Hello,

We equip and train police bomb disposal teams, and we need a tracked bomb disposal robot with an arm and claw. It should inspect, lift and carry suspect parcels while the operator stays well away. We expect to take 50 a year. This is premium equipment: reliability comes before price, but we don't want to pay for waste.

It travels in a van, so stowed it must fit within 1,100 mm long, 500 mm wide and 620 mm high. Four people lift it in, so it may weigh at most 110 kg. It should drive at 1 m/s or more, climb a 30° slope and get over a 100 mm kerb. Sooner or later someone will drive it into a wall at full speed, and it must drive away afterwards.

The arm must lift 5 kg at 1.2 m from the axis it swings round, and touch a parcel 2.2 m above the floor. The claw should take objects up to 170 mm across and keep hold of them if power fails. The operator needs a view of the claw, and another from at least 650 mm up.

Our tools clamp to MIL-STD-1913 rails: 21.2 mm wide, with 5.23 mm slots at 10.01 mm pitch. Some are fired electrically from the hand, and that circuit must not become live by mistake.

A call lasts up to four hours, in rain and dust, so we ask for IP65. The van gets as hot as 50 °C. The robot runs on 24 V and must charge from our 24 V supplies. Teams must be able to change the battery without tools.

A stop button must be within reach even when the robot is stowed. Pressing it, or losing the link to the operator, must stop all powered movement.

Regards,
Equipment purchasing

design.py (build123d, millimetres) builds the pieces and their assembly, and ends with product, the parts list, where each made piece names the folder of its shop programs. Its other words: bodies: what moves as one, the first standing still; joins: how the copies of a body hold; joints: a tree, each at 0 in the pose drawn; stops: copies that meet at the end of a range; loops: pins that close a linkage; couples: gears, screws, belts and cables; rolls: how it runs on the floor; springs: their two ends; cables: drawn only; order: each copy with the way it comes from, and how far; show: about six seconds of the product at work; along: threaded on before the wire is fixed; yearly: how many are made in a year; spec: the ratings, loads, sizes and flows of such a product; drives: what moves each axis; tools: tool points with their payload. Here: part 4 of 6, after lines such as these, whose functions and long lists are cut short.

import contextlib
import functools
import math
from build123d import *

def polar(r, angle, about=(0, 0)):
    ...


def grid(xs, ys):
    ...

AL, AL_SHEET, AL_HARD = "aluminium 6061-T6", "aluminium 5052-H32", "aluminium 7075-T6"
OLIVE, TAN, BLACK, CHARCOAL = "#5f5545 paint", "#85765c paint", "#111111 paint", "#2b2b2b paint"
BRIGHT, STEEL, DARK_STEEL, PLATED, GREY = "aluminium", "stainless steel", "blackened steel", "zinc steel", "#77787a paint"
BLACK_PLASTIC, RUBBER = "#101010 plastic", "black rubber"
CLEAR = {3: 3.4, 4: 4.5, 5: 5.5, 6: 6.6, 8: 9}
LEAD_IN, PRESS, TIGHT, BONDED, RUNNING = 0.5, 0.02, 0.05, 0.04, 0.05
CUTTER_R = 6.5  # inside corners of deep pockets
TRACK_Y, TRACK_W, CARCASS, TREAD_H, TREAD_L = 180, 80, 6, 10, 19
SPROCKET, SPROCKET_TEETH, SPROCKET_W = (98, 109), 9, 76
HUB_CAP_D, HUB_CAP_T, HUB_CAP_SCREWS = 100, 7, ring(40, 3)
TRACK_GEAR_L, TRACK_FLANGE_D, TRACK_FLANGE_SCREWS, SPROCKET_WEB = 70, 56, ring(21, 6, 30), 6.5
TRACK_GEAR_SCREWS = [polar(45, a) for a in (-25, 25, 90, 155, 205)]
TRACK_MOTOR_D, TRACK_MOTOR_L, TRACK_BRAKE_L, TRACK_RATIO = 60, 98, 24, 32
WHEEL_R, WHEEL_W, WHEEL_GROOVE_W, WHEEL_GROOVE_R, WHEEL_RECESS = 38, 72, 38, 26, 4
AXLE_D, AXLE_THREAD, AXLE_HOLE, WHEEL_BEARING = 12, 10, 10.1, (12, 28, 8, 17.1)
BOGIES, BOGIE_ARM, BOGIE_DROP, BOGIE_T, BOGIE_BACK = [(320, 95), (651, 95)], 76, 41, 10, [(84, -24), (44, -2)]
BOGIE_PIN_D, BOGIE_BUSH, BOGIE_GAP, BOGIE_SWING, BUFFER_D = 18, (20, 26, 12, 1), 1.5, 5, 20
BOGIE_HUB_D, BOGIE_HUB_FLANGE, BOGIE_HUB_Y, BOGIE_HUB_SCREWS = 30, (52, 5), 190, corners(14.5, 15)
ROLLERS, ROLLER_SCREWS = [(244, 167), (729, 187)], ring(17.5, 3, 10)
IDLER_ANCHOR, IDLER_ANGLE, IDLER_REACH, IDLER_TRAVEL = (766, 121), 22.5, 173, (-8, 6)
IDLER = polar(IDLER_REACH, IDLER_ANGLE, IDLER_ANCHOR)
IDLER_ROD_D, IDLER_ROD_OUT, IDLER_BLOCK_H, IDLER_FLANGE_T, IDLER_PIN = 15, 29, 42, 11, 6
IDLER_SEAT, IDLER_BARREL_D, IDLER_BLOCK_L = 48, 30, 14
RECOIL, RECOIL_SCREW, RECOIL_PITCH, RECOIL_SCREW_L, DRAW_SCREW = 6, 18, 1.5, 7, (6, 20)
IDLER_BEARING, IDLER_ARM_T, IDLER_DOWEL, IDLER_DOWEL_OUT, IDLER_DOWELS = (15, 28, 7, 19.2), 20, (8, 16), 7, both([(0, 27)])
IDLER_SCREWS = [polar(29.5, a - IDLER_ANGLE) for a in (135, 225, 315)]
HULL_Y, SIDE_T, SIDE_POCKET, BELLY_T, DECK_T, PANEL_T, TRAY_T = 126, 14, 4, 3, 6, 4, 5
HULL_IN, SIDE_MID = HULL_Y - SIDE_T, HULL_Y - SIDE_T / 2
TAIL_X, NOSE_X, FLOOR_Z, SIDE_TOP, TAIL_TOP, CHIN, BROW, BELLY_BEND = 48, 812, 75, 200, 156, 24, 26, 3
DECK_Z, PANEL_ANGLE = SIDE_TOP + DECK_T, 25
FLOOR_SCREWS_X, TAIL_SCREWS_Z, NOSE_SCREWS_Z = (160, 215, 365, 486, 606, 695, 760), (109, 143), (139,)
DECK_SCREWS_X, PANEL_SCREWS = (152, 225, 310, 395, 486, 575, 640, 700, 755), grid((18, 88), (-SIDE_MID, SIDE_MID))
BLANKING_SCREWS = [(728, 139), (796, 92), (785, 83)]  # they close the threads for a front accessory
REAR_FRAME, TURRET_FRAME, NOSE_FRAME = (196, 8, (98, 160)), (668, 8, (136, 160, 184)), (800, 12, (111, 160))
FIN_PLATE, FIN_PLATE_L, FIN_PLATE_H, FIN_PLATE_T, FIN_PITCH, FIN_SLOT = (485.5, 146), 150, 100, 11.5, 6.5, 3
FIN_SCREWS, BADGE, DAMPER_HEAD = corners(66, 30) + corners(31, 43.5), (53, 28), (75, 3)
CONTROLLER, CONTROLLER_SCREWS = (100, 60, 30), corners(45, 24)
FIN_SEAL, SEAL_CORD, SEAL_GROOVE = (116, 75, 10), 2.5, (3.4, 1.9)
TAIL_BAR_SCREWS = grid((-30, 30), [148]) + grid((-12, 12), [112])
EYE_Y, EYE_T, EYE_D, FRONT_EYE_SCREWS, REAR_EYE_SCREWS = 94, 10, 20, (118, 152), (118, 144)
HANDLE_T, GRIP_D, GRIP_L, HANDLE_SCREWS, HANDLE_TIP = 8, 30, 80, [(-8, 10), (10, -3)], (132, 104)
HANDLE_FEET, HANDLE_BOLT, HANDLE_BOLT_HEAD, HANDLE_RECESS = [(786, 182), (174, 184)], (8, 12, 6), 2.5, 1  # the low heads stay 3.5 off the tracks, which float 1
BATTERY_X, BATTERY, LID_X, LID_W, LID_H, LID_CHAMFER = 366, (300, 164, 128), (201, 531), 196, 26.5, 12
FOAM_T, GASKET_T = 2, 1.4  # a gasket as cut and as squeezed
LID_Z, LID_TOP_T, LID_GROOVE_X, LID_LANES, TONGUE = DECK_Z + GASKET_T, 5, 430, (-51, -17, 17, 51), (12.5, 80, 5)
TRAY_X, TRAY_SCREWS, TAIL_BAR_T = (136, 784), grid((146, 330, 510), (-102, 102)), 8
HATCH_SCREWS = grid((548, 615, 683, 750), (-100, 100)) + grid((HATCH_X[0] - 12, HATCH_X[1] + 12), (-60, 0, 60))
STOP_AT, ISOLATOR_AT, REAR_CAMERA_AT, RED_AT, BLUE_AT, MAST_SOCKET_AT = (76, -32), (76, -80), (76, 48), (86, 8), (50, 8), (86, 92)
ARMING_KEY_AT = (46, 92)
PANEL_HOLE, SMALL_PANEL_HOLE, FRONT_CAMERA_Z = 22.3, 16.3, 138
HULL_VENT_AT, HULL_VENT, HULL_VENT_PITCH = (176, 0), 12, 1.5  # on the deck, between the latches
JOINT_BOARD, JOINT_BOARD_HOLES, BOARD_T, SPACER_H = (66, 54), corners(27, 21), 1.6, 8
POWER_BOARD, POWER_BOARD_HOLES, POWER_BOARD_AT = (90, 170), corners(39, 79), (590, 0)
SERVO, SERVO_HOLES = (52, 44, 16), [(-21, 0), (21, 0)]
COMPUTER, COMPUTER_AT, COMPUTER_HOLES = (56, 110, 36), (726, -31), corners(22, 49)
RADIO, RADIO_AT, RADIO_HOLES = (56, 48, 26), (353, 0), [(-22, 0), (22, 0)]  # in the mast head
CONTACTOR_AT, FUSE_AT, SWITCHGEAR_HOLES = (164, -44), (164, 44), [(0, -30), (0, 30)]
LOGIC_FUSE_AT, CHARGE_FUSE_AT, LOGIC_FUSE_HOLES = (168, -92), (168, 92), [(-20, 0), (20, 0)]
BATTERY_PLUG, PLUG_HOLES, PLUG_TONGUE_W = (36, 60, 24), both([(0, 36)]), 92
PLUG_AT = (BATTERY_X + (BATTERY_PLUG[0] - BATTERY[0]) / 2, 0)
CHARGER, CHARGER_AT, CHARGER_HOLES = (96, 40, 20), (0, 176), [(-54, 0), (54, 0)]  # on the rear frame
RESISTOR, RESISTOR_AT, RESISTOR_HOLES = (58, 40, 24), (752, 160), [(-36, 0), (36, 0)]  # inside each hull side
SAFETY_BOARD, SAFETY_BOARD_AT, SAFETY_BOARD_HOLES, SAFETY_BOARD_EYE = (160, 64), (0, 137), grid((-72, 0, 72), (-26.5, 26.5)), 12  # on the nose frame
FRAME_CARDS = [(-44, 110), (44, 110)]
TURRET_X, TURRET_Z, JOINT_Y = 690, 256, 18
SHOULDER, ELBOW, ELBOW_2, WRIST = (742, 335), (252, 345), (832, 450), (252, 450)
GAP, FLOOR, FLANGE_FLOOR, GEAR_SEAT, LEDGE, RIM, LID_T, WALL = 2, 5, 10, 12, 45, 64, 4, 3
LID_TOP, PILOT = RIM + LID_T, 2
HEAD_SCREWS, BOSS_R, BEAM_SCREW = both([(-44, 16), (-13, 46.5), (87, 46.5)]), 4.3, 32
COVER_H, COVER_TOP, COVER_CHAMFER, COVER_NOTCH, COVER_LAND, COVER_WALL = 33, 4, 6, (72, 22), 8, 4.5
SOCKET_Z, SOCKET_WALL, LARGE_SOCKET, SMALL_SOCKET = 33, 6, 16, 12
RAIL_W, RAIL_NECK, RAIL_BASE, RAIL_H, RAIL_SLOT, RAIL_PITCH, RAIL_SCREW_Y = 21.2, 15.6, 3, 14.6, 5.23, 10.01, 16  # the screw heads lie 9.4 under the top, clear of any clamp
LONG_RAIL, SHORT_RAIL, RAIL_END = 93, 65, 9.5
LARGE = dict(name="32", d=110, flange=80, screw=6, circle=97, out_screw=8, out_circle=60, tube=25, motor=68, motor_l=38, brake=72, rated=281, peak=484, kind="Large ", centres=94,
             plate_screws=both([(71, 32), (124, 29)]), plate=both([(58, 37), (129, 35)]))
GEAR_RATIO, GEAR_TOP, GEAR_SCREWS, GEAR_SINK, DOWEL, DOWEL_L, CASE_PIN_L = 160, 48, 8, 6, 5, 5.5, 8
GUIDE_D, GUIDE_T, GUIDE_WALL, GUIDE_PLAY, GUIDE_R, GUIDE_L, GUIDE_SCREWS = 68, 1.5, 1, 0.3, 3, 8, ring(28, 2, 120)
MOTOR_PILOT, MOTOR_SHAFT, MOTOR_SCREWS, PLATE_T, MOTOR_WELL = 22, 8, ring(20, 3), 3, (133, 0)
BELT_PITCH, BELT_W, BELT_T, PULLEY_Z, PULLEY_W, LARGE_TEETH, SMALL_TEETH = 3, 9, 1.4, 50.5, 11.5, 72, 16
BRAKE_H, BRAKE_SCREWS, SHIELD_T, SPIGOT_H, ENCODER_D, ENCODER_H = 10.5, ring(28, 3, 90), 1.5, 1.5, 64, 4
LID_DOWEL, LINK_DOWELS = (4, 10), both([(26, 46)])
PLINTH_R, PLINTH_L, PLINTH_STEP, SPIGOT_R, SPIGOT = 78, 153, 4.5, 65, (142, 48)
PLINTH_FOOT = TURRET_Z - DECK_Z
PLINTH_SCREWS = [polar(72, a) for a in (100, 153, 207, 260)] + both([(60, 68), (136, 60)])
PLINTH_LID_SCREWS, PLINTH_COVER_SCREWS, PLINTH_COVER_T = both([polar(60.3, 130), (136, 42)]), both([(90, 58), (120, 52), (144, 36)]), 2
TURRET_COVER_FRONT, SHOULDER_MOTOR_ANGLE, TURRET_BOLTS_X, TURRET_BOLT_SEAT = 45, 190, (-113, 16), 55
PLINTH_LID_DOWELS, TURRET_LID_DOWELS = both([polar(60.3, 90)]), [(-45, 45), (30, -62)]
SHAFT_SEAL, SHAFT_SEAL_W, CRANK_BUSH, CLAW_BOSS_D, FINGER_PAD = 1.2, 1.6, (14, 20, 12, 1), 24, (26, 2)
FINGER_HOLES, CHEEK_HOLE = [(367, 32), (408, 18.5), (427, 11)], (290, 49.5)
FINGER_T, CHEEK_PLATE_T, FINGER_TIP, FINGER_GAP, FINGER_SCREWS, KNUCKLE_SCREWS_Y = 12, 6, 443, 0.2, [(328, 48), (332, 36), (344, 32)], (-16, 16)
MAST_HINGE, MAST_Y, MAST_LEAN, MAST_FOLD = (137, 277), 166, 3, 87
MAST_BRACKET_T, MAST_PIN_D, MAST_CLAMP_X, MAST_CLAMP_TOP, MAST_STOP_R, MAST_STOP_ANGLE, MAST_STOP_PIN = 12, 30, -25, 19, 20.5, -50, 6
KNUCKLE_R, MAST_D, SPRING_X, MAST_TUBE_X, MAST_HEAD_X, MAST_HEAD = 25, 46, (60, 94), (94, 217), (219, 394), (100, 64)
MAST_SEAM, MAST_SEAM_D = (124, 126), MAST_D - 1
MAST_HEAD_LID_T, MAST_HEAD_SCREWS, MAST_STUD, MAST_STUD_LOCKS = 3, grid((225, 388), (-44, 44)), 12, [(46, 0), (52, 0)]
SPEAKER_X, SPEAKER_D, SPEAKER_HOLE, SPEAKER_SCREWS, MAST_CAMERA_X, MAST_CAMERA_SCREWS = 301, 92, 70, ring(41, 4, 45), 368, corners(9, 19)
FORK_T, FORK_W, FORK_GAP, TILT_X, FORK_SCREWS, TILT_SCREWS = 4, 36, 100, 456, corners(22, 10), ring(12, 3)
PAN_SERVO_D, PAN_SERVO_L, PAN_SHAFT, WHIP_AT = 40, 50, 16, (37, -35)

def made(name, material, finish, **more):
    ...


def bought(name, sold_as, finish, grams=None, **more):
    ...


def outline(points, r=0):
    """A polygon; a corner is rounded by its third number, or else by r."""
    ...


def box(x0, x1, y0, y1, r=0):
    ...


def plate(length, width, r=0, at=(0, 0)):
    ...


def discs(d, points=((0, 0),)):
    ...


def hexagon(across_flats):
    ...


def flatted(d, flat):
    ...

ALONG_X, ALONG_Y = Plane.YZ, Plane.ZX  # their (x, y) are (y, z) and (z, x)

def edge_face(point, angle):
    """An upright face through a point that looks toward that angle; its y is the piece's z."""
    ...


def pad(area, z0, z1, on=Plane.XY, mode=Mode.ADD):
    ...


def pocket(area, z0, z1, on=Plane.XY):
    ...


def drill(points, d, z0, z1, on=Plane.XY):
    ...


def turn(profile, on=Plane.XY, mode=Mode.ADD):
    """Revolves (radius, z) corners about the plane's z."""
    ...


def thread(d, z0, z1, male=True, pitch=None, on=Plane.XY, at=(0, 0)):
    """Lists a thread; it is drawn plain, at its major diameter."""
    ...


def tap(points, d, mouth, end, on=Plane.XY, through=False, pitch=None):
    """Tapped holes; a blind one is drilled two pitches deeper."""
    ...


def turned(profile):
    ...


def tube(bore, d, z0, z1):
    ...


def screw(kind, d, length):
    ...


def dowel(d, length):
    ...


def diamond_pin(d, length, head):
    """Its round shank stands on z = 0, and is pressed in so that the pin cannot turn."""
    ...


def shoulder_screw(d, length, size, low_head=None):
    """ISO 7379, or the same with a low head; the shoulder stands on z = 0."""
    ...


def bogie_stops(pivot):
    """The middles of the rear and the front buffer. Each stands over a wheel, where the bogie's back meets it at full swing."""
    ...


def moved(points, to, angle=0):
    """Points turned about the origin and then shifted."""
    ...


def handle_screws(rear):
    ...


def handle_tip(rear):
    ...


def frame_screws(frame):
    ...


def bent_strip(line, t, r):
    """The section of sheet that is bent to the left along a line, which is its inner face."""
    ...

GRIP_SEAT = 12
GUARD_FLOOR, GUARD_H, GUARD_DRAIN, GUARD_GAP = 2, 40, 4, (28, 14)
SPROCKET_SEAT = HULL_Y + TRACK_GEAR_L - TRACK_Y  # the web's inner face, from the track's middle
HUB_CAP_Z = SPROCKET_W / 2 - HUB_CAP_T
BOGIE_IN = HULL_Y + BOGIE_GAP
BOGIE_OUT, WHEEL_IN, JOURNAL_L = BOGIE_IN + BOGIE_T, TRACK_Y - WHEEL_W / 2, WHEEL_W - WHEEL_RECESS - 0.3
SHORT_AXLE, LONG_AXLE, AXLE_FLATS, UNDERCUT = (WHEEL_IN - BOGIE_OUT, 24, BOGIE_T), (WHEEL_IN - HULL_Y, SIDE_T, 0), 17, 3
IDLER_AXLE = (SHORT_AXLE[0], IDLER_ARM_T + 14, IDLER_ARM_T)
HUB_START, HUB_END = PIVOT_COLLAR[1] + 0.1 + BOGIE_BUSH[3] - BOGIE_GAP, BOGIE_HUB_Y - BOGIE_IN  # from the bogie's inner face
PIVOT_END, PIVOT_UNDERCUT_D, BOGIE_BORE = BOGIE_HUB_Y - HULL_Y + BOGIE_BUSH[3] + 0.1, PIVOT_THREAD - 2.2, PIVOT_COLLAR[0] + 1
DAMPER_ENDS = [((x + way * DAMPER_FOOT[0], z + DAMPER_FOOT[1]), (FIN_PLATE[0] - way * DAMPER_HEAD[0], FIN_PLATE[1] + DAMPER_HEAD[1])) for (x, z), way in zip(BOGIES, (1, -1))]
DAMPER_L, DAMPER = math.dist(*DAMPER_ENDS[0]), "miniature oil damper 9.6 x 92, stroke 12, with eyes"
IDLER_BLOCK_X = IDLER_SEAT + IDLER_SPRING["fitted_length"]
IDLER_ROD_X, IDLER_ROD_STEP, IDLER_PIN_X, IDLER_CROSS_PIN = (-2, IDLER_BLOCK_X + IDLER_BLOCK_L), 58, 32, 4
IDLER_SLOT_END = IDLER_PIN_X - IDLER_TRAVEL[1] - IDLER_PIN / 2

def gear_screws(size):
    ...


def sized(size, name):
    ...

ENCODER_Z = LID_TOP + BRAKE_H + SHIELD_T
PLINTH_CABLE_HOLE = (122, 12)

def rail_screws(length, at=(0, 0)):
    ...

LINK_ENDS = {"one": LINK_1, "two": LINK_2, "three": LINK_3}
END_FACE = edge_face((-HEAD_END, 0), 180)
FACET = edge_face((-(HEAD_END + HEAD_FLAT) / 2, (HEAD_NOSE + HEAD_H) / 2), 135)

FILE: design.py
@made("Finger tip", AL_HARD, BRIGHT)
def make_finger_tip():
    heel, face = FINGER_TIP - FINGER_PAD[0], FINGER_PAD[1] + FINGER_GAP
    with BuildPart() as part:
        pad(outline([(322, 55), (322, 28), (336, 21), (376, 21, 8), (heel, 7, 3), (heel, face, 0), (FINGER_TIP, face, 0), (FINGER_TIP, 14, 4), (332, 55, 8)], 1), 0, FINGER_T)
        drill(FINGER_HOLES, 6, 0, FINGER_T)
        tap(FINGER_SCREWS, 4, FINGER_T, 0, through=True)
    return part.part


@made("Finger pad", "rubber NBR", RUBBER)
def make_finger_pad():
    with BuildPart() as part:
        pad(plate(FINGER_PAD[0], FINGER_T, 1), 0, FINGER_PAD[1])
    return part.part


# ======== Mast
MAST_FOOT = (HANDLE_FEET[1][0] - MAST_HINGE[0], HANDLE_FEET[1][1] - MAST_HINGE[1])
MAST_SCREWS = [(x - MAST_HINGE[0], z - MAST_HINGE[1]) for x, z in handle_screws(1)]
MAST_GRIP = (handle_tip(1)[0] - MAST_HINGE[0], handle_tip(1)[1] - MAST_HINGE[1])
MAST_SHOULDER, MAST_RELIEF = MAST_Y - HULL_Y - MAST_BRACKET_T, -50  # beside the track the bracket is as thin as a handle arm


@made("Mast bracket", AL, BLACK)
def make_mast_bracket():
    """A slit clamp round the mast's trunnion, in side view from the hinge; z = 0 is its outer face. Its lower jaw runs on as the fourth handle."""
    foot = moved([(29, 42), (29, 0), (10, -11), (-18, -11), (-18, 20), (-8, 36)], MAST_FOOT)
    with BuildPart() as part:
        pad(outline([*foot, (-8, -26, 0), (-34, -16, 3), (-34, MAST_CLAMP_TOP, 3), (-16, MAST_CLAMP_TOP, 0), (22, 14, 0)], 5) + discs(2 * 28), 0, MAST_BRACKET_T)
        x, y = MAST_GRIP
        pad(outline([(-8, -26), (-36, -19, 12), (x, y - 9), (x, y + 10), (-56, 12, 8), (-43, -1.7, 6), (-8, -1.7)]) + discs(GRIP_D, [MAST_GRIP]), 0, MAST_BRACKET_T)
        drill([MAST_GRIP], CLEAR[8], 0, MAST_BRACKET_T)
        pocket(box(-40, MAST_CLAMP_X + 9, MAST_CLAMP_TOP, 40), 0, MAST_BRACKET_T)
        drill([(0, 0)], MAST_PIN_D, 0, MAST_BRACKET_T)
        pocket(box(-40, 0, -1.7, 1.7), 0, MAST_BRACKET_T)
        with BuildSketch() as arc:
            with BuildLine(mode=Mode.PRIVATE) as way:
                CenterArc((0, 0), MAST_STOP_R, MAST_STOP_ANGLE + MAST_LEAN + 0.5, MAST_FOLD - 1)
            SlotArc(way.wires()[0], MAST_STOP_PIN + 0.4)
        pocket(arc.sketch, 0, 6)
        drill(MAST_SCREWS, HANDLE_BOLT[0], 0, MAST_BRACKET_T)
        pocket(box(-20, 90, -120, MAST_RELIEF), 0, MAST_BRACKET_T - HANDLE_T)
        top = edge_face((MAST_CLAMP_X, 0), 90)
        drill([(0, MAST_BRACKET_T / 2)], CLEAR[6], 0, MAST_CLAMP_TOP, top)
        tap([(0, MAST_BRACKET_T / 2)], 6, -1.7, -24, top, through=True)
    return part.part


@bought("Clamp lever", "adjustable clamping lever M6 x 32, 70 long", "#35b235 plastic", 40)
def make_clamp_lever():
    with BuildPart() as part:
        turn([(0, -32), (3, -32), (3, 0), (5.8, 0), (5.8, 8), (8, 9), (8, 26), (5, 29), (0, 29)])
        pad(outline([(0, 16), (56, 19), (62, 16), (72, 16), (72, 25), (0, 27)], 2), -5, 5, Plane.XZ)
        thread(6, -8, -32)
    return part.part


MAST_WASHER_D, LINING_T, WAVE_T = 44, 1.5, 2
MAST_PIN_END = MAST_SHOULDER + MAST_BRACKET_T + LINING_T + WAVE_T


@made("Mast knuckle", AL, BLACK)
def make_mast_knuckle():
    with BuildPart() as part:
        pad(discs(2 * KNUCKLE_R) + box(0, SPRING_X[0], -MAST_D / 2, MAST_D / 2), -MAST_D / 2, MAST_D / 2)
        r = (MAST_PIN_D - RUNNING) / 2
        turn([(0, MAST_D / 2), (KNUCKLE_R, MAST_D / 2), (KNUCKLE_R, MAST_SHOULDER), (r, MAST_SHOULDER), (r, MAST_PIN_END - LEAD_IN), (r - LEAD_IN, MAST_PIN_END), (0, MAST_PIN_END)])
        drill([polar(MAST_STOP_R, MAST_STOP_ANGLE)], MAST_STOP_PIN, MAST_SHOULDER - 9, MAST_SHOULDER)
        tap([(0, 0)], 8, MAST_PIN_END, MAST_PIN_END - 16)
        tap([(0, 0)], MAST_STUD, SPRING_X[0], SPRING_X[0] - 20, ALONG_X)
        tap(MAST_STUD_LOCKS, 3, MAST_D / 2, MAST_STUD / 2 - 0.5, through=True)
    return part.part


@bought("Mast washer", "large washer 44 x 8.4 x 3", STEEL, material="stainless steel 304")
def make_mast_washer():
    return turned(tube(8.4, MAST_WASHER_D, 0, 3))


@bought("Mast lining", "friction washer 44 x 30.2 x 1.5", CHARCOAL, material="phenolic laminate")
def make_mast_lining():
    return turned(tube(MAST_PIN_D + 0.2, MAST_WASHER_D, 0, LINING_T))


@bought("Mast spring washer", "nested wave spring washer 42 x 31, 3.5 free, 1000 N at 2", STEEL, 7, material="stainless spring steel 301")
def make_mast_spring_washer():
    """Drawn as fitted. It presses the hinge's faces together, so that the unclamped mast stays where it is let go."""
    return turned(tube(MAST_PIN_D + 1, MAST_WASHER_D - 2, 0, WAVE_T))


@bought("Mast shock mount", "close-wound mast shock mount 40 x 34, yields at 25 N m, studs M12", STEEL, 220)
def make_mast_shock_mount():
    (x0, x1), stud, coils = SPRING_X, MAST_STUD / 2, 7
    pitch = (x1 - x0) / coils
    with BuildPart() as part:
        turn([(0, x0 - 17), (stud, x0 - 17), (stud, x0), *[(r, x0 + (k + f) * pitch) for k in range(coils) for r, f in ((18, 0), (20, 0.3), (20, 0.7))], (18, x1), (stud, x1), (stud, x1 + 17), (0, x1 + 17)])
        thread(MAST_STUD, x0, x0 - 17)
        thread(MAST_STUD, x1, x1 + 17)
    return part.part


PAN_SCREW_X = MAST_TUBE_X[1] - 14
MAST_TUBE_PROFILE = [(0, MAST_TUBE_X[0]), (MAST_D / 2 - 1, MAST_TUBE_X[0]), (MAST_D / 2, MAST_TUBE_X[0] + 1), (MAST_D / 2, MAST_TUBE_X[1]), (PAN_SERVO_D / 2 + 0.5, MAST_TUBE_X[1]), (PAN_SERVO_D / 2 + 0.05, MAST_TUBE_X[1] - 0.5),
                     (PAN_SERVO_D / 2 + 0.05, MAST_TUBE_X[1] - PAN_SERVO_L), (18.5, MAST_TUBE_X[1] - PAN_SERVO_L), (18.5, MAST_TUBE_X[0] + 20), (0, MAST_TUBE_X[0] + 20)]
MAST_ENTRY_X, GLAND, GLAND_H = MAST_TUBE_X[0] + 46, 12, 11
SMALL_GLAND, COAX_GLAND, SMALL_GLAND_H, VENT = 8, 6, 10, 6


@made("Mast tube", AL, BLACK)
def make_mast_tube():
    with BuildPart() as part:
        turn(MAST_TUBE_PROFILE)
        turn(tube(MAST_SEAM_D, MAST_D, *MAST_SEAM), mode=Mode.SUBTRACT)
        tap([(0, 0)], MAST_STUD, MAST_TUBE_X[0], MAST_TUBE_X[0] + 20, through=True)
        for angle in (0, 180):
            drill([(0, PAN_SCREW_X)], CLEAR[4], 15, MAST_D, edge_face((0, 0), angle))
        tap([(0, MAST_ENTRY_X)], GLAND, MAST_D / 2, 17, edge_face((0, 0), 0), through=True, pitch=1)
    return part.part


def gland(d, bore, across_flats, height, length):
    """Drawn done up, its seal closed on the cable."""
    r = across_flats / 2 - 0.2
    with BuildPart() as part:
        turn([(0, -length), (d / 2, -length), (d / 2, 0), (r, 0), (r, height - 2), (r - 1.2, height), (0, height)])
        pad(hexagon(across_flats), 0, 2.5)
        pad(hexagon(across_flats), 4, height - 3)
        drill([(0, 0)], bore, -length, height)
        thread(d, 0, -length, pitch=1)
    return part.part


bought("Cable gland", "cable gland M12 for 4 to 7, IP68", STEEL, 10, material="brass")(lambda: gland(GLAND, 6.1, 14, GLAND_H, 6))
bought("Small gland", "cable gland M8, long thread, for 3.5 to 5.5, IP68", STEEL, 5, material="brass")(lambda: gland(SMALL_GLAND, 5.1, 11, SMALL_GLAND_H, 12))
bought("Coax gland", "cable gland M6, long thread, for 2 to 3.2, IP68", STEEL, 3, material="brass")(lambda: gland(COAX_GLAND, 2.6, 8, SMALL_GLAND_H, 12))


@bought("Vent", "screw-in membrane vent and drain M6, IP67", BLACK_PLASTIC, 1, material="PA6")
def make_vent():
    with BuildPart() as part:
        turn([(0, -6), (VENT / 2, -6), (VENT / 2, 0), (0, 0)])
        pad(hexagon(10), 0, 4)
        thread(VENT, 0, -6)
    return part.part


PAN_SERVO, TILT_SERVO = "geared servo 40 mm, 24 V 15 W, 3 N m, hollow shaft, absolute encoder", "geared servo 34 mm, 24 V 8 W, 1.5 N m, absolute encoder"
PAN_WALL = 14


@bought("Pan servo case", PAN_SERVO, CHARCOAL, 150)
def make_pan_servo_case():
    top, r = MAST_TUBE_X[1], PAN_SHAFT / 2 + RUNNING
    with BuildPart() as part:
        turn([(4, top - PAN_SERVO_L), (PAN_SERVO_D / 2, top - PAN_SERVO_L), (PAN_SERVO_D / 2, top), (r, top), (r, top - 24), (13.1, top - 24), (13.1, top - 32), (4, top - 32)])
        for angle in (0, 180):
            tap([(0, PAN_SCREW_X)], 4, PAN_SERVO_D / 2, 13, edge_face((0, 0), angle))
    return part.part

@bought("Pan servo shaft", PAN_SERVO, STEEL, 50)
def make_pan_servo_shaft():
    top, end = MAST_TUBE_X[1], MAST_HEAD_X[0] + PAN_WALL
    with BuildPart() as part:
        turn([(4, top - 31.9), (13, top - 31.9), (13, top - 24.1), (PAN_SHAFT / 2, top - 24.1), (PAN_SHAFT / 2, top + 0.5), (11, top + 0.5), (11, MAST_HEAD_X[0]), (PAN_SHAFT / 2 - 0.01, MAST_HEAD_X[0]), (PAN_SHAFT / 2 - 0.01, end), (4, end)])
        pocket(box(PAN_SHAFT / 2 - 1, PAN_SHAFT, -PAN_SHAFT, PAN_SHAFT), MAST_HEAD_X[0] + 2, end)
    return part.part


MAST_FACE, MAST_BACK = MAST_HEAD[1] / 2, MAST_HEAD_LID_T - MAST_HEAD[1] / 2
MAST_CABLE_HOLE, COAX_HOLES, VENT_HOLE = (34, 23.8), grid((-34, 34), [-23.5]), (-34, 0)


def mast_head_outline():
    (x0, x1), y = MAST_HEAD_X, MAST_HEAD[0] / 2
    return box(x0, x1, -y, y, 4)


@made("Mast head", AL, OLIVE)
def make_mast_head():
    (x0, x1), y, inner = MAST_HEAD_X, MAST_HEAD[0] / 2, MAST_FACE - 4
    with BuildPart() as part:
        pad(mast_head_outline(), MAST_BACK, MAST_FACE)
        pocket(box(x0 + PAN_WALL, x1 - 11, WALL - y, y - WALL, CUTTER_R), MAST_BACK, inner)
        drill([(SPEAKER_X, 0)], SPEAKER_HOLE + 0.6, inner, MAST_FACE)
        drill(moved(SPEAKER_SCREWS, (SPEAKER_X, 0)), CLEAR[3], inner, MAST_FACE)
        drill([(MAST_CAMERA_X, 0)], 10, inner, MAST_FACE)
        tap(moved(MAST_CAMERA_SCREWS, (MAST_CAMERA_X, 0)), 3, MAST_FACE, inner, through=True)
        tap(MAST_HEAD_SCREWS, 4, MAST_BACK, MAST_BACK + 9)
        drill([(0, 0)], PAN_SHAFT, x0, x0 + PAN_WALL, ALONG_X)
        tap([(x0 + PAN_WALL / 2 + 1, 0)], 5, MAST_BACK, -PAN_SHAFT / 2 + 1, through=True)
        tap(FORK_SCREWS, 4, x1, x1 - 11, ALONG_X, through=True)
        tap([MAST_CABLE_HOLE], SMALL_GLAND, x1, x1 - 11, ALONG_X, through=True, pitch=1)
        tap(COAX_HOLES, COAX_GLAND, x1, x1 - 11, ALONG_X, through=True)
        tap([VENT_HOLE], VENT, x0, x0 + PAN_WALL, ALONG_X, through=True)
    return part.part


@made("Mast head lid", AL_SHEET, OLIVE)
def make_mast_head_lid():
    with BuildPart() as part:
        pad(mast_head_outline(), 0, MAST_HEAD_LID_T)
        drill(MAST_HEAD_SCREWS + moved(RADIO_HOLES, RADIO_AT), CLEAR[4], 0, MAST_HEAD_LID_T)
    return part.part


@bought("Loudspeaker", "waterproof loudspeaker 92 mm with amplifier, 9 to 36 V 10 W", GREY, 210)
def make_loudspeaker():
    with BuildPart() as part:
        turn([(0, -34), (20, -34), (20, -18), (SPEAKER_HOLE / 2, -8), (SPEAKER_HOLE / 2, 0), (SPEAKER_D / 2, 0), (SPEAKER_D / 2, 6), (SPEAKER_D / 2 - 2, 8), (40, 8), (37, 5), (16, -4), (12, 0), (6, 2), (0, 2.5)])
        tap(SPEAKER_SCREWS, 3, 0, 5)
    return part.part


@bought("Mast camera", "wide-angle network camera module 9 to 36 V 1 W, IP67", BLACK, 45)
def make_mast_camera():
    with BuildPart() as part:
        pad(plate(26, 46, 4), 0, 4)
        pad(plate(26, 29, 5), 4, 12)
        turn([(0, 12), (9, 12), (9, 16), (7, 16), (6, 14), (0, 15)])
        drill(MAST_CAMERA_SCREWS, CLEAR[3], 0, 4)
    return part.part


FORK_REACH = TILT_X - MAST_HEAD_X[1]
FORK_LINE = [(-FORK_GAP / 2, FORK_REACH + FORK_W / 2), (-FORK_GAP / 2, FORK_T), (FORK_GAP / 2, FORK_T), (FORK_GAP / 2, FORK_REACH + FORK_W / 2)]


@made("Camera fork", AL_SHEET, BRIGHT)
def make_camera_fork():
    """z runs up the mast from the head's top, x across it."""
    with BuildPart() as part:
        pad(bent_strip(FORK_LINE, FORK_T, FORK_T), -FORK_W / 2, FORK_W / 2, Plane.XZ)
        fillet(part.edges().filter_by(Axis.X).group_by(Axis.Z)[-1], FORK_W / 2 - 2)
        drill(FORK_SCREWS, CLEAR[4], 0, FORK_T)
        drill([(y, FORK_REACH + z) for z, y in TILT_SCREWS], CLEAR[3], 0, FORK_GAP, ALONG_X)
        drill([(0, FORK_REACH)], 6.1, -FORK_GAP, 0, ALONG_X)
    return part.part


ZOOM_HALF, TILT_SHAFT, WHIP_BAR, WHIPS = 29, 12, (4, 18), [(way * WHIP_AT[0], WHIP_AT[1]) for way in (-1, 1)]
SMA_D, SMA_PITCH = 6.35, 0.706  # 1/4-36 UNS


@bought("Tilt servo case", TILT_SERVO, CHARCOAL, 70)
def make_tilt_servo_case():
    r, back = TILT_SHAFT / 2 + RUNNING, FORK_GAP / 2
    with BuildPart() as part:
        turn([(0, back), (17, back), (17, ZOOM_HALF + 1), (r, ZOOM_HALF + 1), (r, 36), (9.1, 36), (9.1, 40), (0, 40)])
        tap(TILT_SCREWS, 3, back, back - 7)
    return part.part


@bought("Tilt servo shaft", TILT_SERVO, STEEL, 15)
def make_tilt_servo_shaft():
    with BuildPart() as part:
        turn([(0, 39.9), (9, 39.9), (9, 36.1), (TILT_SHAFT / 2, 36.1), (TILT_SHAFT / 2, ZOOM_HALF - 10), (0, ZOOM_HALF - 10)])
        pocket(box(TILT_SHAFT / 2 - 1, TILT_SHAFT, -TILT_SHAFT, TILT_SHAFT), ZOOM_HALF - 10, ZOOM_HALF)
    return part.part


@bought("Zoom camera", "30 x zoom network camera with two LED lamps, 9 to 36 V 9 W, IP67", TAN, 520)
def make_zoom_camera():
    """Drawn about the tilt axis y; it looks along z."""
    with BuildPart() as part:
        pad(plate(76, 2 * ZOOM_HALF, 14), -42, 36)
        turn([(0, 36), (26, 36), (26, 45), (22, 45), (20, 40), (0, 42)])
        for way in (-1, 1):
            turn([(0, 22), (10, 22), (13.5, 28), (13.5, 44), (11.5, 44), (11, 41), (0, 41)], Plane((8, way * 35, 0)))
        pad(box(*WHIP_BAR, -WHIP_AT[0] - 7, WHIP_AT[0] + 7, 2), WHIP_AT[1] - 7, WHIP_AT[1] + 7)
        drill(WHIPS, 6.5, *WHIP_BAR, ALONG_X)
        pad(discs(18), -FORK_GAP / 2 + 0.5, -ZOOM_HALF, ALONG_Y)
        tap([(0, 0)], 5, -FORK_GAP / 2 + 0.5, -FORK_GAP / 2 + 10, ALONG_Y)
        pocket(Rot(0, 0, 90) * flatted(TILT_SHAFT + BONDED, TILT_SHAFT / 2 - 1 + BONDED / 2), ZOOM_HALF - 10, ZOOM_HALF, ALONG_Y)
    return part.part


shoulder_screw(6, 5, 5)


@bought("Antenna socket", "SMA bulkhead socket, 50 ohm, long barrel, on a lead of RG316, IP67", "brass", 6)
def make_antenna_socket():
    """Its shoulder lies under the camera's bar, and the whip clamps it."""
    top = WHIP_BAR[1] - WHIP_BAR[0] + 6
    with BuildPart() as part:
        turn([(0, -9), (2, -9), (2, -3), (4.5, -3), (4.5, 0), (SMA_D / 2, 0), (SMA_D / 2, top), (0, top)])
        thread(SMA_D, 2, top, pitch=SMA_PITCH)
    return part.part


@bought("Whip antenna", "whip antenna 2.4 GHz, 50 ohm, SMA plug", BLACK_PLASTIC, 12)
def make_whip_antenna():
    with BuildPart() as part:
        turn([(0, 0), (5, 0), (5, 14), (2.8, 20), (2, 106), (0, 107)])
        tap([(0, 0)], SMA_D, 0, 7, pitch=SMA_PITCH)
    return part.part


# ======== Where each copy stands, in the order of assembly
# Screws, studs and sockets go in with threadlocker, which also seals those that pass through a wall; it has no join
COPIES, BODIES, STEPS, GROUPS = {}, {"frame": []}, [[]], []
JOINS, JOINTS, STOPS, LOOPS, COUPLES, SPRINGS, DRIVES = ([] for _ in range(7))
FLIP, UP, DOWN, FORWARD, BACK = Rot(180, 0, 0), (0, 0, 1), (0, 0, -1), (1, 0, 0), (-1, 0, 0)
RIGHT, LEFT = -1, 1


def frame(origin, x_dir, z_dir):
    return Plane(origin, x_dir=x_dir, z_dir=z_dir).location


def point(place, x=0, y=0, z=0):
    return [round(v, 3) for v in (place * Pos(x, y, z)).position]


def toward(place, x=0, y=0, z=1):
    return [round(v, 5) + 0 for v in (place * Pos(x, y, z)).position - place.position]


def side(hand, at, y, angle=0):
    """A frame on one side of the robot with z outward; y points up on the right and down on the left."""
    x, z = polar(1, angle)
    return frame((at[0], hand * y, at[1]), (x, 0, z), (0, hand, 0))


def upright(hand, at, y):
    """The same with y up on both sides."""
    return frame((at[0], hand * y, at[1]), (-hand, 0, 0), (0, hand, 0))


def copy_of(name, body, place):
    COPIES.setdefault(name, []).append(place)
    BODIES.setdefault(body, []).append(f"{name}-{len(COPIES[name])}")
    return BODIES[body][-1]


def step(names, way, travel=40, **how):
    STEPS[-1].append({"put": names, **(how or {"from": list(way), "travel": travel})})
    return names


def put(name, body, place, way=None, travel=40, **how):
    """One copy; it comes along its own z unless a way is given."""
    return step([copy_of(name, body, place)], way or toward(place), travel, **how)[0]


def put_all(name, body, place, points, z=0, travel=30):
    return step([copy_of(name, body, place * Pos(*p, z)) for p in points], toward(place), travel)


def put_unit(parts, way, travel=40, **how):
    """The parts (name, body, place) of one bought unit."""
    return step([copy_of(*part) for part in parts], way, travel, **how)


def screws(kind, d, length, body, place, points=((0, 0),), z=0):
    return put_all(screw(kind, d, length), body, place, points, z, length + 2)


def screws_below(kind, d, length, body, place, points=((0, 0),), z=0):
    """Screws that come from the frame's -z."""
    return screws(kind, d, length, body, place * FLIP, [(x, -y) for x, y in points], -z)


@contextlib.contextmanager
def group(name, way=None, travel=40, **how):
    """What is built on the bench and then put in as one."""
    STEPS.append([])
    yield
    GROUPS.append({"group": name, "steps": STEPS.pop()})
    step([f"@{name}"], way, travel, **how)


def join(a, b, how="press"):
    JOINS.append([a, b, how])


def bedded(a, *others):
    for b in others:
        join(a, b, "glue")  # a film of non-setting flange sealant, which parts when the screws are out
    return a


def flanged(link, flange):
    join(link, flange, "glue")  # retaining compound seals the pilot; the face stays dry
    return link


def joint(name, on, moves, place, axis=None, type="hinge", **more):
    JOINTS.append({"name": name, "type": type, "on": on, "moves": moves, "at": point(place), "axis": list(axis or toward(place)), **more})


def stops(name, ends, a, b):
    STOPS.extend({"joint": name, "at": end, "between": [a, b]} for end in ends)


def put_bearing(number, place, inner_body, outer_body, way, travel=20):
    return put_unit([(f"Bearing {number} inner", inner_body, place), (f"Bearing {number} outer", outer_body, place)], way, travel)


def put_dowels(size, body, place, points, z, holder):
    for pin in put_all(dowel(*size), body, place, points, z, size[1]):
        join(pin, holder)


def put_locators(size, body, place, points, z, face, holder):
    """A diamond pin and a round dowel, which stand out of the holder's face. The pin is relieved toward the dowel, so the holes' distance may stray."""
    (x, y), dowel_at = points
    turned_to = Rot(0, 0, math.degrees(math.atan2(dowel_at[1] - y, dowel_at[0] - x)))
    join(put(diamond_pin(*size, z + size[1] - face), body, place * Pos(x, y, z) * turned_to, travel=size[1]), holder)
    put_dowels(size, body, place, [dowel_at], z, holder)


def put_fitting(name, d, panel, at, wall, z=0):
    put(name, "frame", panel * Pos(*at, z))
    put(f"Panel nut M{d}", "frame", panel * Pos(*at, -wall) * FLIP, travel=26)


def put_rail(length, body, place, screw_length=8):
    rail = put("Long rail" if length == LONG_RAIL else "Short rail", body, place, travel=15)
    screws("Button", 4, screw_length, body, place, rail_screws(length), RAIL_BASE)
    return rail


def put_board(name, body, place, holes, spaced):
    if spaced:
        put_all("Spacer", body, place, holes)
    put(name, body, place * Pos(0, 0, SPACER_H * spaced))
    put_all(screw("Cap", 3, 14 if spaced else 8), body, place, holes, SPACER_H * spaced + BOARD_T, 40 if spaced else 10)


def put_servo(body, place):
    put("Servo drive", body, place)
    screws("Cap", 3, 8, body, place, SERVO_HOLES, 3)


# ---- Hull
WORLD, Y_AXIS = Location(), (0, 1, 0)
across = lambda x: frame((x, 0, 0), Y_AXIS, FORWARD)
BELLY = put("Belly", "frame", WORLD)
bedded(put("Tail bar", "frame", across(TAIL_X)), BELLY)
for y in (-EYE_Y, EYE_Y):
    bedded(put("Rear eye", "frame", side(RIGHT, (TAIL_X - BELLY_T, 0), -y - EYE_T / 2), BACK), BELLY)
    bedded(put("Front eye", "frame", side(RIGHT, (NOSE_X + BELLY_T, 0), -y - EYE_T / 2), FORWARD), BELLY)
screws("Cap", 6, 20, "frame", across(TAIL_X), grid((-EYE_Y, EYE_Y), REAR_EYE_SCREWS), TAIL_BAR_T)
put("Nose frame", "frame", across(NOSE_FRAME[0]), BACK)
screws_below("Cap", 6, 25, "frame", across(NOSE_FRAME[0]), grid((-EYE_Y, EYE_Y), FRONT_EYE_SCREWS))
put_fitting("Front camera", 22, across(NOSE_X + BELLY_T), (0, FRONT_CAMERA_Z), BELLY_T)
join(put("Floor tray", "frame", Pos(0, 0, FLOOR_Z), travel=140), BELLY, "glue")
screws_below("Button", 4, 8, "frame", WORLD, TRAY_SCREWS, FLOOR_Z - BELLY_T)
TRAY = Pos(0, 0, FLOOR_Z + TRAY_T)


def put_flanged(name, at, holes):
    put(name, "frame", TRAY * Pos(*at))
    screws("Cap", 4, 8, "frame", TRAY * Pos(*at), holes, 4)


put_flanged("Contactor", CONTACTOR_AT, SWITCHGEAR_HOLES)
put_flanged("Main fuse", FUSE_AT, SWITCHGEAR_HOLES)
put_flanged("Logic fuse", LOGIC_FUSE_AT, LOGIC_FUSE_HOLES)
put_flanged("Charge fuse", CHARGE_FUSE_AT, LOGIC_FUSE_HOLES)
put_flanged("Battery plug", PLUG_AT, PLUG_HOLES)
SAFETY = across(NOSE_FRAME[0]) * Pos(*SAFETY_BOARD_AT) * FLIP
put_board("Safety board", "frame", SAFETY, SAFETY_BOARD_HOLES, True)
RESISTORS = {hand: side(hand, RESISTOR_AT, HULL_IN) * FLIP for hand in (RIGHT, LEFT)}


def put_side(hand, which):
    with group(f"{which} side", (0, hand, 0)):
        hull_side = put(f"Hull side {which}", "frame", side(hand, (0, 0), HULL_Y))
        put("Braking resistor", "frame", RESISTORS[hand])
        screws("Cap", 4, 10, "frame", RESISTORS[hand], RESISTOR_HOLES, 4)
    return hull_side


SIDES, CHARGER_FRAME = {RIGHT: put_side(RIGHT, "right")}, across(REAR_FRAME[0]) * Pos(*CHARGER_AT) * FLIP
with group("rear frame", UP, 130):
    put("Rear frame", "frame", across(REAR_FRAME[0]))
    put("Charger", "frame", CHARGER_FRAME)
    screws("Cap", 4, 10, "frame", CHARGER_FRAME, CHARGER_HOLES, 4)
# The joint boards' power plugs lie along their top edges, 42 above the power board, with 140 free behind them.
CARDS = [across(TURRET_FRAME[0]) * Pos(*card) * Rot(0, 180, 0) for card in FRAME_CARDS]
with group("turret frame", UP, 130):
    put("Turret frame", "frame", across(TURRET_FRAME[0]))
    for card, place in zip(FRAME_CARDS, CARDS):
        put_board("Joint board", "frame", place, JOINT_BOARD_HOLES, True)
        put_servo("frame", across(TURRET_FRAME[0]) * Pos(*card, TURRET_FRAME[1]))
SIDES[LEFT] = put_side(LEFT, "left")


def side_screws(kind, d, length, hand, points, y=HULL_Y):
    return screws(kind, d, length, "frame", side(hand, (0, 0), y), [(x, -hand * z) for x, z in points])


for hand in (RIGHT, LEFT):
    low, pocketed = frame_screws(REAR_FRAME)
    side_screws("Button", 5, 25, hand, [low, *frame_screws(TURRET_FRAME), *frame_screws(NOSE_FRAME)])
    side_screws("Button", 5, 20, hand, [pocketed], HULL_Y - SIDE_POCKET)
    side_screws("Button", 5, 8, hand, BLANKING_SCREWS)
ROWS = (-SIDE_MID, SIDE_MID)
screws_below("Button", 4, 10, "frame", WORLD, grid(FLOOR_SCREWS_X, ROWS), FLOOR_Z - BELLY_T)
screws_below("Button", 4, 10, "frame", across(TAIL_X - BELLY_T), grid(ROWS, TAIL_SCREWS_Z) + TAIL_BAR_SCREWS)
screws("Button", 4, 10, "frame", across(NOSE_X + BELLY_T), grid(ROWS, NOSE_SCREWS_Z))
for hull_side in SIDES.values():
    bedded(hull_side, BELLY, "Rear frame-1", "Turret frame-1", "Nose frame-1")

with group("belly hatch", DOWN, 50):
    hatch = put("Belly hatch", "frame", Pos(0, 0, FLOOR_Z))
    join(put("Hatch gasket", "frame", Pos(0, 0, FLOOR_Z - GASKET_T)), hatch, "glue")
    put_flanged("Computer", COMPUTER_AT, COMPUTER_HOLES)
    put_board("Power board", "frame", TRAY * Pos(*POWER_BOARD_AT), POWER_BOARD_HOLES, True)
screws_below("Button", 4, 8, "frame", WORLD, HATCH_SCREWS, FLOOR_Z - BELLY_T)

PANEL = Pos(TAIL_X, 0, TAIL_TOP) * Rot(0, -PANEL_ANGLE, 0)
PANEL_FACE = PANEL * Pos(0, 0, PANEL_T)
with group("rear panel", path=[[25 * v for v in toward(PANEL, 1, 0, 0)], [0, 0, 70]]):
    REAR_PANEL = bedded(put("Rear panel", "frame", PANEL), *SIDES.values())
    bedded(put("Stop guard", "frame", PANEL_FACE * Pos(*STOP_AT)), REAR_PANEL)
    put_fitting("Stop button", 22, PANEL_FACE, STOP_AT, PANEL_T, GUARD_FLOOR)
    for name, d, at in (("Isolator", 22, ISOLATOR_AT), ("Rear camera", 22, REAR_CAMERA_AT), ("Charge socket", 16, RED_AT), ("Tether socket", 16, BLUE_AT), ("Mast socket", 16, MAST_SOCKET_AT),
                        ("Arming key", 16, ARMING_KEY_AT)):
        put_fitting(name, d, PANEL_FACE, at, PANEL_T)
screws("Button", 4, 12, "frame", PANEL_FACE, PANEL_SCREWS)


def put_handle(hand, rear, t):
    """The fitted bolts and the grip of an arm of that thickness."""
    put_all("Shoulder screw 8x12", "frame", side(hand, (0, 0), HULL_Y + HANDLE_T - HANDLE_BOLT[1]), [(x, -hand * z) for x, z in handle_screws(rear)])
    grip = side(hand, handle_tip(rear), HULL_Y + t)
    put("Grip", "frame", grip)
    screws("Cap", 8, 90, "frame", grip, z=GRIP_L - GRIP_SEAT)
    put("Lock nut M8", "frame", grip * Pos(0, 0, -t) * FLIP)


for hand, rear in ((RIGHT, 0), (LEFT, 0), (RIGHT, 1)):
    arm = frame((HANDLE_FEET[rear][0], hand * (HULL_Y + HANDLE_T / 2), HANDLE_FEET[rear][1]), BACK if rear else FORWARD, (0, 1 if rear else -1, 0)) * Pos(0, 0, -HANDLE_T / 2)
    put("Handle arm", "frame", arm, (0, hand, 0))
    put_handle(hand, rear, HANDLE_T)
MAST_BRACKET = side(RIGHT, MAST_HINGE, -HULL_Y - MAST_BRACKET_T)
mast_bracket = put("Mast bracket", "frame", MAST_BRACKET, Y_AXIS)
put_handle(LEFT, 1, MAST_BRACKET_T)


# ---- Running gear
def put_wheel(name, kind, hand, at, on, axle):
    place, out, width = side(hand, at, TRACK_Y), (0, hand, 0), WHEEL_BEARING[2]
    collar, _, shank = {"Short axle": SHORT_AXLE, "Long axle": LONG_AXLE, "Idler axle": IDLER_AXLE}[axle]
    put(axle, on, side(hand, at, WHEEL_IN - collar))
    if shank:
        behind = side(hand, at, WHEEL_IN - collar - shank) * FLIP
        put("Axle washer", on, behind, travel=16)
        put("Lock nut M10", on, behind * Pos(0, 0, 2), travel=14)
    with group(name, out, 72):
        wheel = put(kind, name, place)
        number, sizes = (6902, IDLER_BEARING) if axle == "Idler axle" else (6001, WHEEL_BEARING)
        join(put_bearing(number, place * Pos(0, 0, width - sizes[2] - WHEEL_W / 2), on, name, (0, -hand, 0))[1], wheel)
        if axle != "Idler axle":
            put("Wheel spacer", on, place * Pos(0, 0, width - WHEEL_W / 2), travel=66)
        join(put_bearing(6001, place * Pos(0, 0, WHEEL_W / 2 - WHEEL_RECESS - width), on, name, out)[1], wheel)
    screws("Button", 8, 12, on, place, z=WHEEL_W / 2 - WHEEL_RECESS)
    if kind == "Roller":
        put("Guard ring", name, place * Pos(0, 0, WHEEL_W / 2))
        screws("Button", 4, 10, name, place, ROLLER_SCREWS, WHEEL_W / 2 + 1.5)
    joint(name, on, name, place, Y_AXIS)
    return name, wheel

for hand, which in ((RIGHT, "right"), (LEFT, "left")):
    out, track, wheels = (0, hand, 0), f"{which} track", []
    drive = upright(hand, SPROCKET, HULL_Y)
    gearbox, flange, stator, rotor, _ = put_unit([("Track gearbox", "frame", drive), ("Track flange", track, drive), ("Track stator", "frame", drive), ("Track rotor", f"{track} rotor", drive), ("Track brake", "frame", drive)], out, 130)
    screws("Cap", 6, 20, "frame", drive, TRACK_GEAR_SCREWS, 8)
    bedded(gearbox, SIDES[hand])
    hub = upright(hand, SPROCKET, TRACK_Y) * Rot(0, 0, 90 + 90 * hand)
    sprocket = put("Sprocket", track, hub, travel=70)
    screws("Cap", 6, 16, track, hub, TRACK_FLANGE_SCREWS, SPROCKET_SEAT + PILOT + SPROCKET_WEB)
    put("Hub cap", track, hub * Pos(0, 0, HUB_CAP_Z))
    screws("Button", 5, 16, track, hub, HUB_CAP_SCREWS, SPROCKET_W / 2)
    joint(track, "frame", track, hub, Y_AXIS)
    joint(f"{track} rotor", "frame", f"{track} rotor", drive, Y_AXIS)
    COUPLES.append({"follows": f"{track} rotor", "drive": track, "ratio": TRACK_RATIO, "between": [rotor, flange], "unit": True})
    DRIVES.append({"joint": track, "by": [stator, rotor], "rated": 30, "peak": 90, "speed": 840, "brake": True})

    fins = upright(hand, FIN_PLATE, HULL_Y)
    with group(f"{which} controller", out):
        put("Finned plate", "frame", fins)
        put("Plate seal", "frame", fins * Pos(0, 0, SEAL_GROOVE[1] - SEAL_CORD / 2), (0, -hand, 0), 10)
        put("Track controller", "frame", fins * FLIP)
        screws_below("Cap", 3, 8, "frame", fins, CONTROLLER_SCREWS, -4.5)
    screws("Button", 5, 20, "frame", fins, FIN_SCREWS, FIN_PLATE_T)

    for pivot, where, (foot, head) in zip(BOGIES, ("rear", "front"), DAMPER_ENDS):
        bogie, place = f"{which} {where} bogie", upright(hand, pivot, BOGIE_IN)
        buffers = [put("Bogie buffer", "frame", side(hand, at, HULL_Y)) for at in bogie_stops(pivot)]
        put("Bogie pivot", "frame", side(hand, pivot, HULL_Y))
        with group(bogie, out, 70):
            beam = put("Bogie", bogie, place)
            bogie_hub = put("Bogie hub", bogie, place)
            screws("Button", 5, 14, bogie, place, BOGIE_HUB_SCREWS, BOGIE_T + BOGIE_HUB_FLANGE[1])
            for end in (Pos(0, 0, HUB_START) * FLIP, Pos(0, 0, HUB_END)):
                join(put("Bogie bush", bogie, place * end, travel=20), bogie_hub)
            screws("Button", 5, 8, bogie, side(hand, (2 * pivot[0] - foot[0], foot[1]), BOGIE_OUT))
        put("Pivot washer", "frame", side(hand, pivot, HULL_Y + PIVOT_END))
        screws("Button", 6, 12, "frame", side(hand, pivot, HULL_Y + PIVOT_END), z=2)
        joint(bogie, "frame", bogie, place, Y_AXIS, range=[-BOGIE_SWING, BOGIE_SWING])
        for end, buffer in zip((BOGIE_SWING, -BOGIE_SWING), buffers):
            stops(bogie, [end], beam, buffer)
        damper, eye = f"{which} {where} damper", side(hand, foot, BOGIE_OUT + 5, math.degrees(math.atan2(head[1] - foot[1], head[0] - foot[0])))
        put_unit([("Damper body", damper, eye), ("Damper rod", f"{damper} rod", eye)], out)
        put("Shoulder screw 6x10", bogie, side(hand, foot, BOGIE_OUT))
        put("Shoulder screw 6x10", "frame", side(hand, head, BOGIE_OUT))
        joint(damper, bogie, damper, eye, Y_AXIS)
        joint(f"{damper} rod", damper, f"{damper} rod", eye, toward(eye, 1, 0, 0), "slide")
        LOOPS.append({"between": [f"{damper} rod", "frame"], "at": point(eye, DAMPER_L), "axis": list(Y_AXIS)})
        for way in (-1, 1):
            wheels.append(put_wheel(f"{which} road wheel {len(wheels) + 1}", "Wheel", hand, (pivot[0] + way * BOGIE_ARM, pivot[1] - BOGIE_DROP), bogie, "Short axle"))
    for at, where in zip(ROLLERS, ("rear", "front")):
        wheels.append(put_wheel(f"{which} {where} roller", "Roller", hand, at, "frame", "Long axle"))

    slide, place = f"{which} tensioner", side(hand, IDLER_ANCHOR, HULL_Y, IDLER_ANGLE)
    along = toward(place, 1, 0, 0)
    put_locators(IDLER_DOWEL, "frame", place, IDLER_DOWELS[::hand], IDLER_DOWEL_OUT - IDLER_DOWEL[1], 0, SIDES[hand])  # the round dowel is the upper one, which a collision loads most
    anchor = put(f"Idler anchor {which}", "frame", place)
    side_screws("Button", 6, 20, hand, moved(IDLER_SCREWS, IDLER_ANCHOR, IDLER_ANGLE), HULL_Y + IDLER_FLANGE_T)
    rod, tail = put("Idler rod", slide, place * Pos(0, 0, IDLER_ROD_OUT), along, 70), place * Pos(IDLER_ROD_X[0], 0, IDLER_ROD_OUT) * Rot(0, -90, 0)
    put(screw("Set", *DRAW_SCREW), slide, tail * Pos(0, 0, IDLER_ROD_X[0] + DRAW_SCREW[1] + 1 - IDLER_SLOT_END))
    recoil = f"{which} recoil screw"
    eased, out = (360 * (way - RECOIL) / RECOIL_PITCH for way in (-IDLER_TRAVEL[0], IDLER_ROD_X[0] + IDLER_BARREL_D / 2))
    put("Recoil screw", recoil, tail * Pos(0, 0, RECOIL), travel=12)
    joint(recoil, "frame", recoil, tail * Pos(0, 0, RECOIL + RECOIL_SCREW_L / 2), type="screw", pitch=RECOIL_PITCH, range=[0, out], comes_out=True)
    pin = put(dowel(IDLER_PIN, 40), "frame", place * Pos(IDLER_PIN_X, 0, 2), travel=45)
    spring = put("Idler spring", "frame", place * Pos(IDLER_SEAT, 0, IDLER_ROD_OUT) * Rot(0, 90, 0), travel=90)
    slider = put("Idler slider", slide, place, along)
    cross_pin = put(dowel(IDLER_CROSS_PIN, 40), slide, place * Pos(IDLER_BLOCK_X + IDLER_BLOCK_L / 2, 0, 2), travel=45)
    for pair in ((pin, anchor), (rod, slider), (cross_pin, slider)):
        join(*pair)
    joint(slide, "frame", slide, place * Pos(0, 0, IDLER_ROD_OUT), along, "slide", range=list(IDLER_TRAVEL), after={recoil: eased})
    stops(slide, IDLER_TRAVEL, rod, pin)
    SPRINGS.append({"copy": spring, "from": ["frame", point(place, IDLER_SEAT, 0, IDLER_ROD_OUT)], "to": [slide, point(place, IDLER_BLOCK_X, 0, IDLER_ROD_OUT)]})
    wheels.append(put_wheel(f"{which} idler", "Wheel", hand, IDLER, slide, "Idler axle"))

    # The endless track is laid over sprocket and idler, the other wheels slide in past its lugs, and it runs round; here it is wound on the frame
    band_copy = put("Track", "frame", side(RIGHT, (0, 0), -hand * TRACK_Y), in_place="wound")
    COUPLES.extend({"follows": name, "drive": track, "between": [wheel, sprocket], "belt": band_copy} for name, wheel in wheels)


# ---- Arm
def put_bushes(body, place, points, holder, name="Cable bush"):
    for bush in put_all(name, body, place, points, travel=10):
        join(bush, holder)  # its small barbs are drawn as a tight fit


def put_drive(name, size, place, housing, body, driven, output, axis, limits, lid, **more):
    """A joint's drive in its housing; output is the frame of the link that it turns, and lid() closes the housing. It gives the output flange."""
    number, wave, rotor, out = size["name"], f"{name} wave generator", f"{name} rotor", toward(place)
    case, flexspline, generator = put_unit([(f"Gear case {number}", body, place), (f"Flexspline {number}", driven, output * FLIP), (f"Wave generator {number}", wave, place)], out, 75)
    screws("Cap", size["screw"], 40, body, place, gear_screws(size), GEAR_TOP - GEAR_SINK)
    bedded(case, housing)
    cable_tube = put(sized(size, "cable tube"), driven, place, travel=85)
    motor = place * Pos(size["centres"], 0)
    with group(f"{name} motor", out, 65):
        motor_parts = put_unit([(f"Motor stator {size['motor']}", body, motor), (f"Motor rotor {size['motor']}", rotor, motor)], out)
        put("Large motor plate" if size is LARGE else "Small motor plate", body, place * Pos(0, 0, LEDGE))
        screws("Button", 4, 8, body, motor, MOTOR_SCREWS, LEDGE + PLATE_T)
        small_pulley = put("Motor pulley", rotor, motor * Pos(0, 0, PULLEY_Z))
    screws("Button", 4, 10, body, place, size["plate_screws"], LEDGE + PLATE_T)
    large_pulley = put(sized(size, "gear pulley"), wave, place * Pos(0, 0, PULLEY_Z))
    toothed_belt = put("Belt 32" if size is LARGE else "Belt 25", body, place, in_place="wound")  # endless, laid on before the motor plate is drawn tight
    lid()
    brake, encoder = place * Pos(0, 0, LID_TOP), place * Pos(0, 0, ENCODER_Z)
    _, disc = put_unit([(f"Brake coil {size['brake']}", body, brake), (f"Brake disc {size['brake']}", wave, brake)], out)
    put(sized(size, "encoder shield"), body, brake * Pos(0, 0, BRAKE_H))
    _, magnet = put_unit([(sized(size, "encoder head"), body, encoder), (sized(size, "encoder ring"), driven, encoder)], out)
    screws("Button", 3, 20, body, encoder, BRAKE_SCREWS, ENCODER_H)
    put(sized(size, "cable guide"), body, encoder * Pos(0, 0, ENCODER_H))
    screws("Button", 3, 5, body, encoder, GUIDE_SCREWS, ENCODER_H + GUIDE_T)
    for pair in ((cable_tube, flexspline), (magnet, cable_tube), (small_pulley, motor_parts[1]), (large_pulley, generator), (disc, generator)):
        join(*pair, "glue")  # retaining compound; pulleys and brake take their torque by flats
    joint(name, body, driven, place, axis, range=limits, **more)
    joint(wave, body, wave, place * Pos(0, 0, GEAR_TOP), axis)
    joint(rotor, body, rotor, motor * Pos(0, 0, LEDGE), axis)
    COUPLES.append({"follows": wave, "drive": name, "ratio": -GEAR_RATIO, "between": [generator, flexspline], "unit": True})
    COUPLES.append({"follows": rotor, "drive": wave, "between": [small_pulley, large_pulley], "belt": toothed_belt})
    # The gear's own limits for average and peak torque; motor, belt and gear together give more.
    DRIVES.append({"joint": name, "by": motor_parts, "rated": size["rated"], "peak": size["peak"], "speed": 20, "brake": True})
    return flexspline


def put_sockets(body, place, small="Small socket"):
    put("Large socket", body, place * END_FACE.location * Pos(0, SOCKET_Z), travel=12)
    put(small, body, place * FACET.location * Pos(0, SOCKET_Z), travel=12)


def put_cover(body, place, lid):
    bedded(put("Joint cover", body, place * Pos(0, 0, LID_TOP)), lid)
    screws("Button", 4, 20, body, place, HEAD_SCREWS, LID_TOP + COVER_LAND)


PLINTH, BASE = frame((TURRET_X, 0, TURRET_Z), BACK, DOWN), Pos(TURRET_X, 0, TURRET_Z)
TURRET, WRIST_FRAME = side(RIGHT, SHOULDER, -JOINT_Y), side(RIGHT, WRIST, -JOINT_Y)
SHOULDER_DRIVE = TURRET * Rot(0, 0, SHOULDER_MOTOR_ANGLE)
LINKS = {"one": upright(LEFT, SHOULDER, JOINT_Y), "two": side(RIGHT, ELBOW, -JOINT_Y), "three": upright(LEFT, ELBOW_2, JOINT_Y)}
FAR_ENDS = {name: place * Pos(*LINK_ENDS[name]) * Rot(0, 0, 180) for name, place in LINKS.items()}


MAST_RAISED, HAND_LIFTED = {"mast fold": MAST_FOLD}, {"second elbow": 45}  # stowed, the mast and the hand lie in the arm's way


def close_plinth():
    put_locators(LID_DOWEL, "frame", PLINTH, PLINTH_LID_DOWELS, LID_TOP - LID_DOWEL[1], RIM, plinth)
    put_bushes("frame", PLINTH * Pos(0, 0, LID_TOP), [PLINTH_CABLE_HOLE], put("Plinth lid", "frame", PLINTH * Pos(0, 0, RIM)))
    screws("Button", 4, 12, "frame", PLINTH, PLINTH_LID_SCREWS, LID_TOP)


with group("deck", UP, 45):
    DECK = bedded(put("Deck", "frame", Pos(0, 0, SIDE_TOP)), *SIDES.values())
    plinth = bedded(put("Plinth", "frame", PLINTH, UP), DECK)
    screws("Cap", 6, 20, "frame", PLINTH, PLINTH_SCREWS, PLINTH_FOOT + DECK_T)
    flexspline = put_drive("turret", LARGE, PLINTH, plinth, "frame", "turret", BASE * Rot(0, 0, 180), UP, [-180, 180], close_plinth, after=MAST_RAISED)
    bedded(put("Plinth cover", "frame", PLINTH * Pos(0, 0, PLINTH_STEP - PLINTH_COVER_T), UP), plinth)
    screws_below("Button", 4, 8, "frame", PLINTH, PLINTH_COVER_SCREWS, PLINTH_STEP - PLINTH_COVER_T)
screws("Button", 5, 16, "frame", WORLD, grid(DECK_SCREWS_X, ROWS), DECK_Z)
put("Hull vent", "frame", Pos(*HULL_VENT_AT, DECK_Z), travel=10)
for name, sheets in (("Tail bead", (BELLY, REAR_PANEL)), ("Deck bead", (REAR_PANEL, DECK)), ("Nose bead", (DECK, BELLY))):
    for pair in grid([put(name, "frame", WORLD, in_place="poured")], sheets):
        join(*pair, "glue")

battery = put("Battery", "frame", Pos(BATTERY_X, 0, FLOOR_Z), travel=140)
join("Battery plug-1", battery)  # its contact springs are drawn as a tight fit
join(put("Lid gasket", "frame", Pos(0, 0, DECK_Z)), DECK, "glue")
LID = Pos(0, 0, LID_Z)
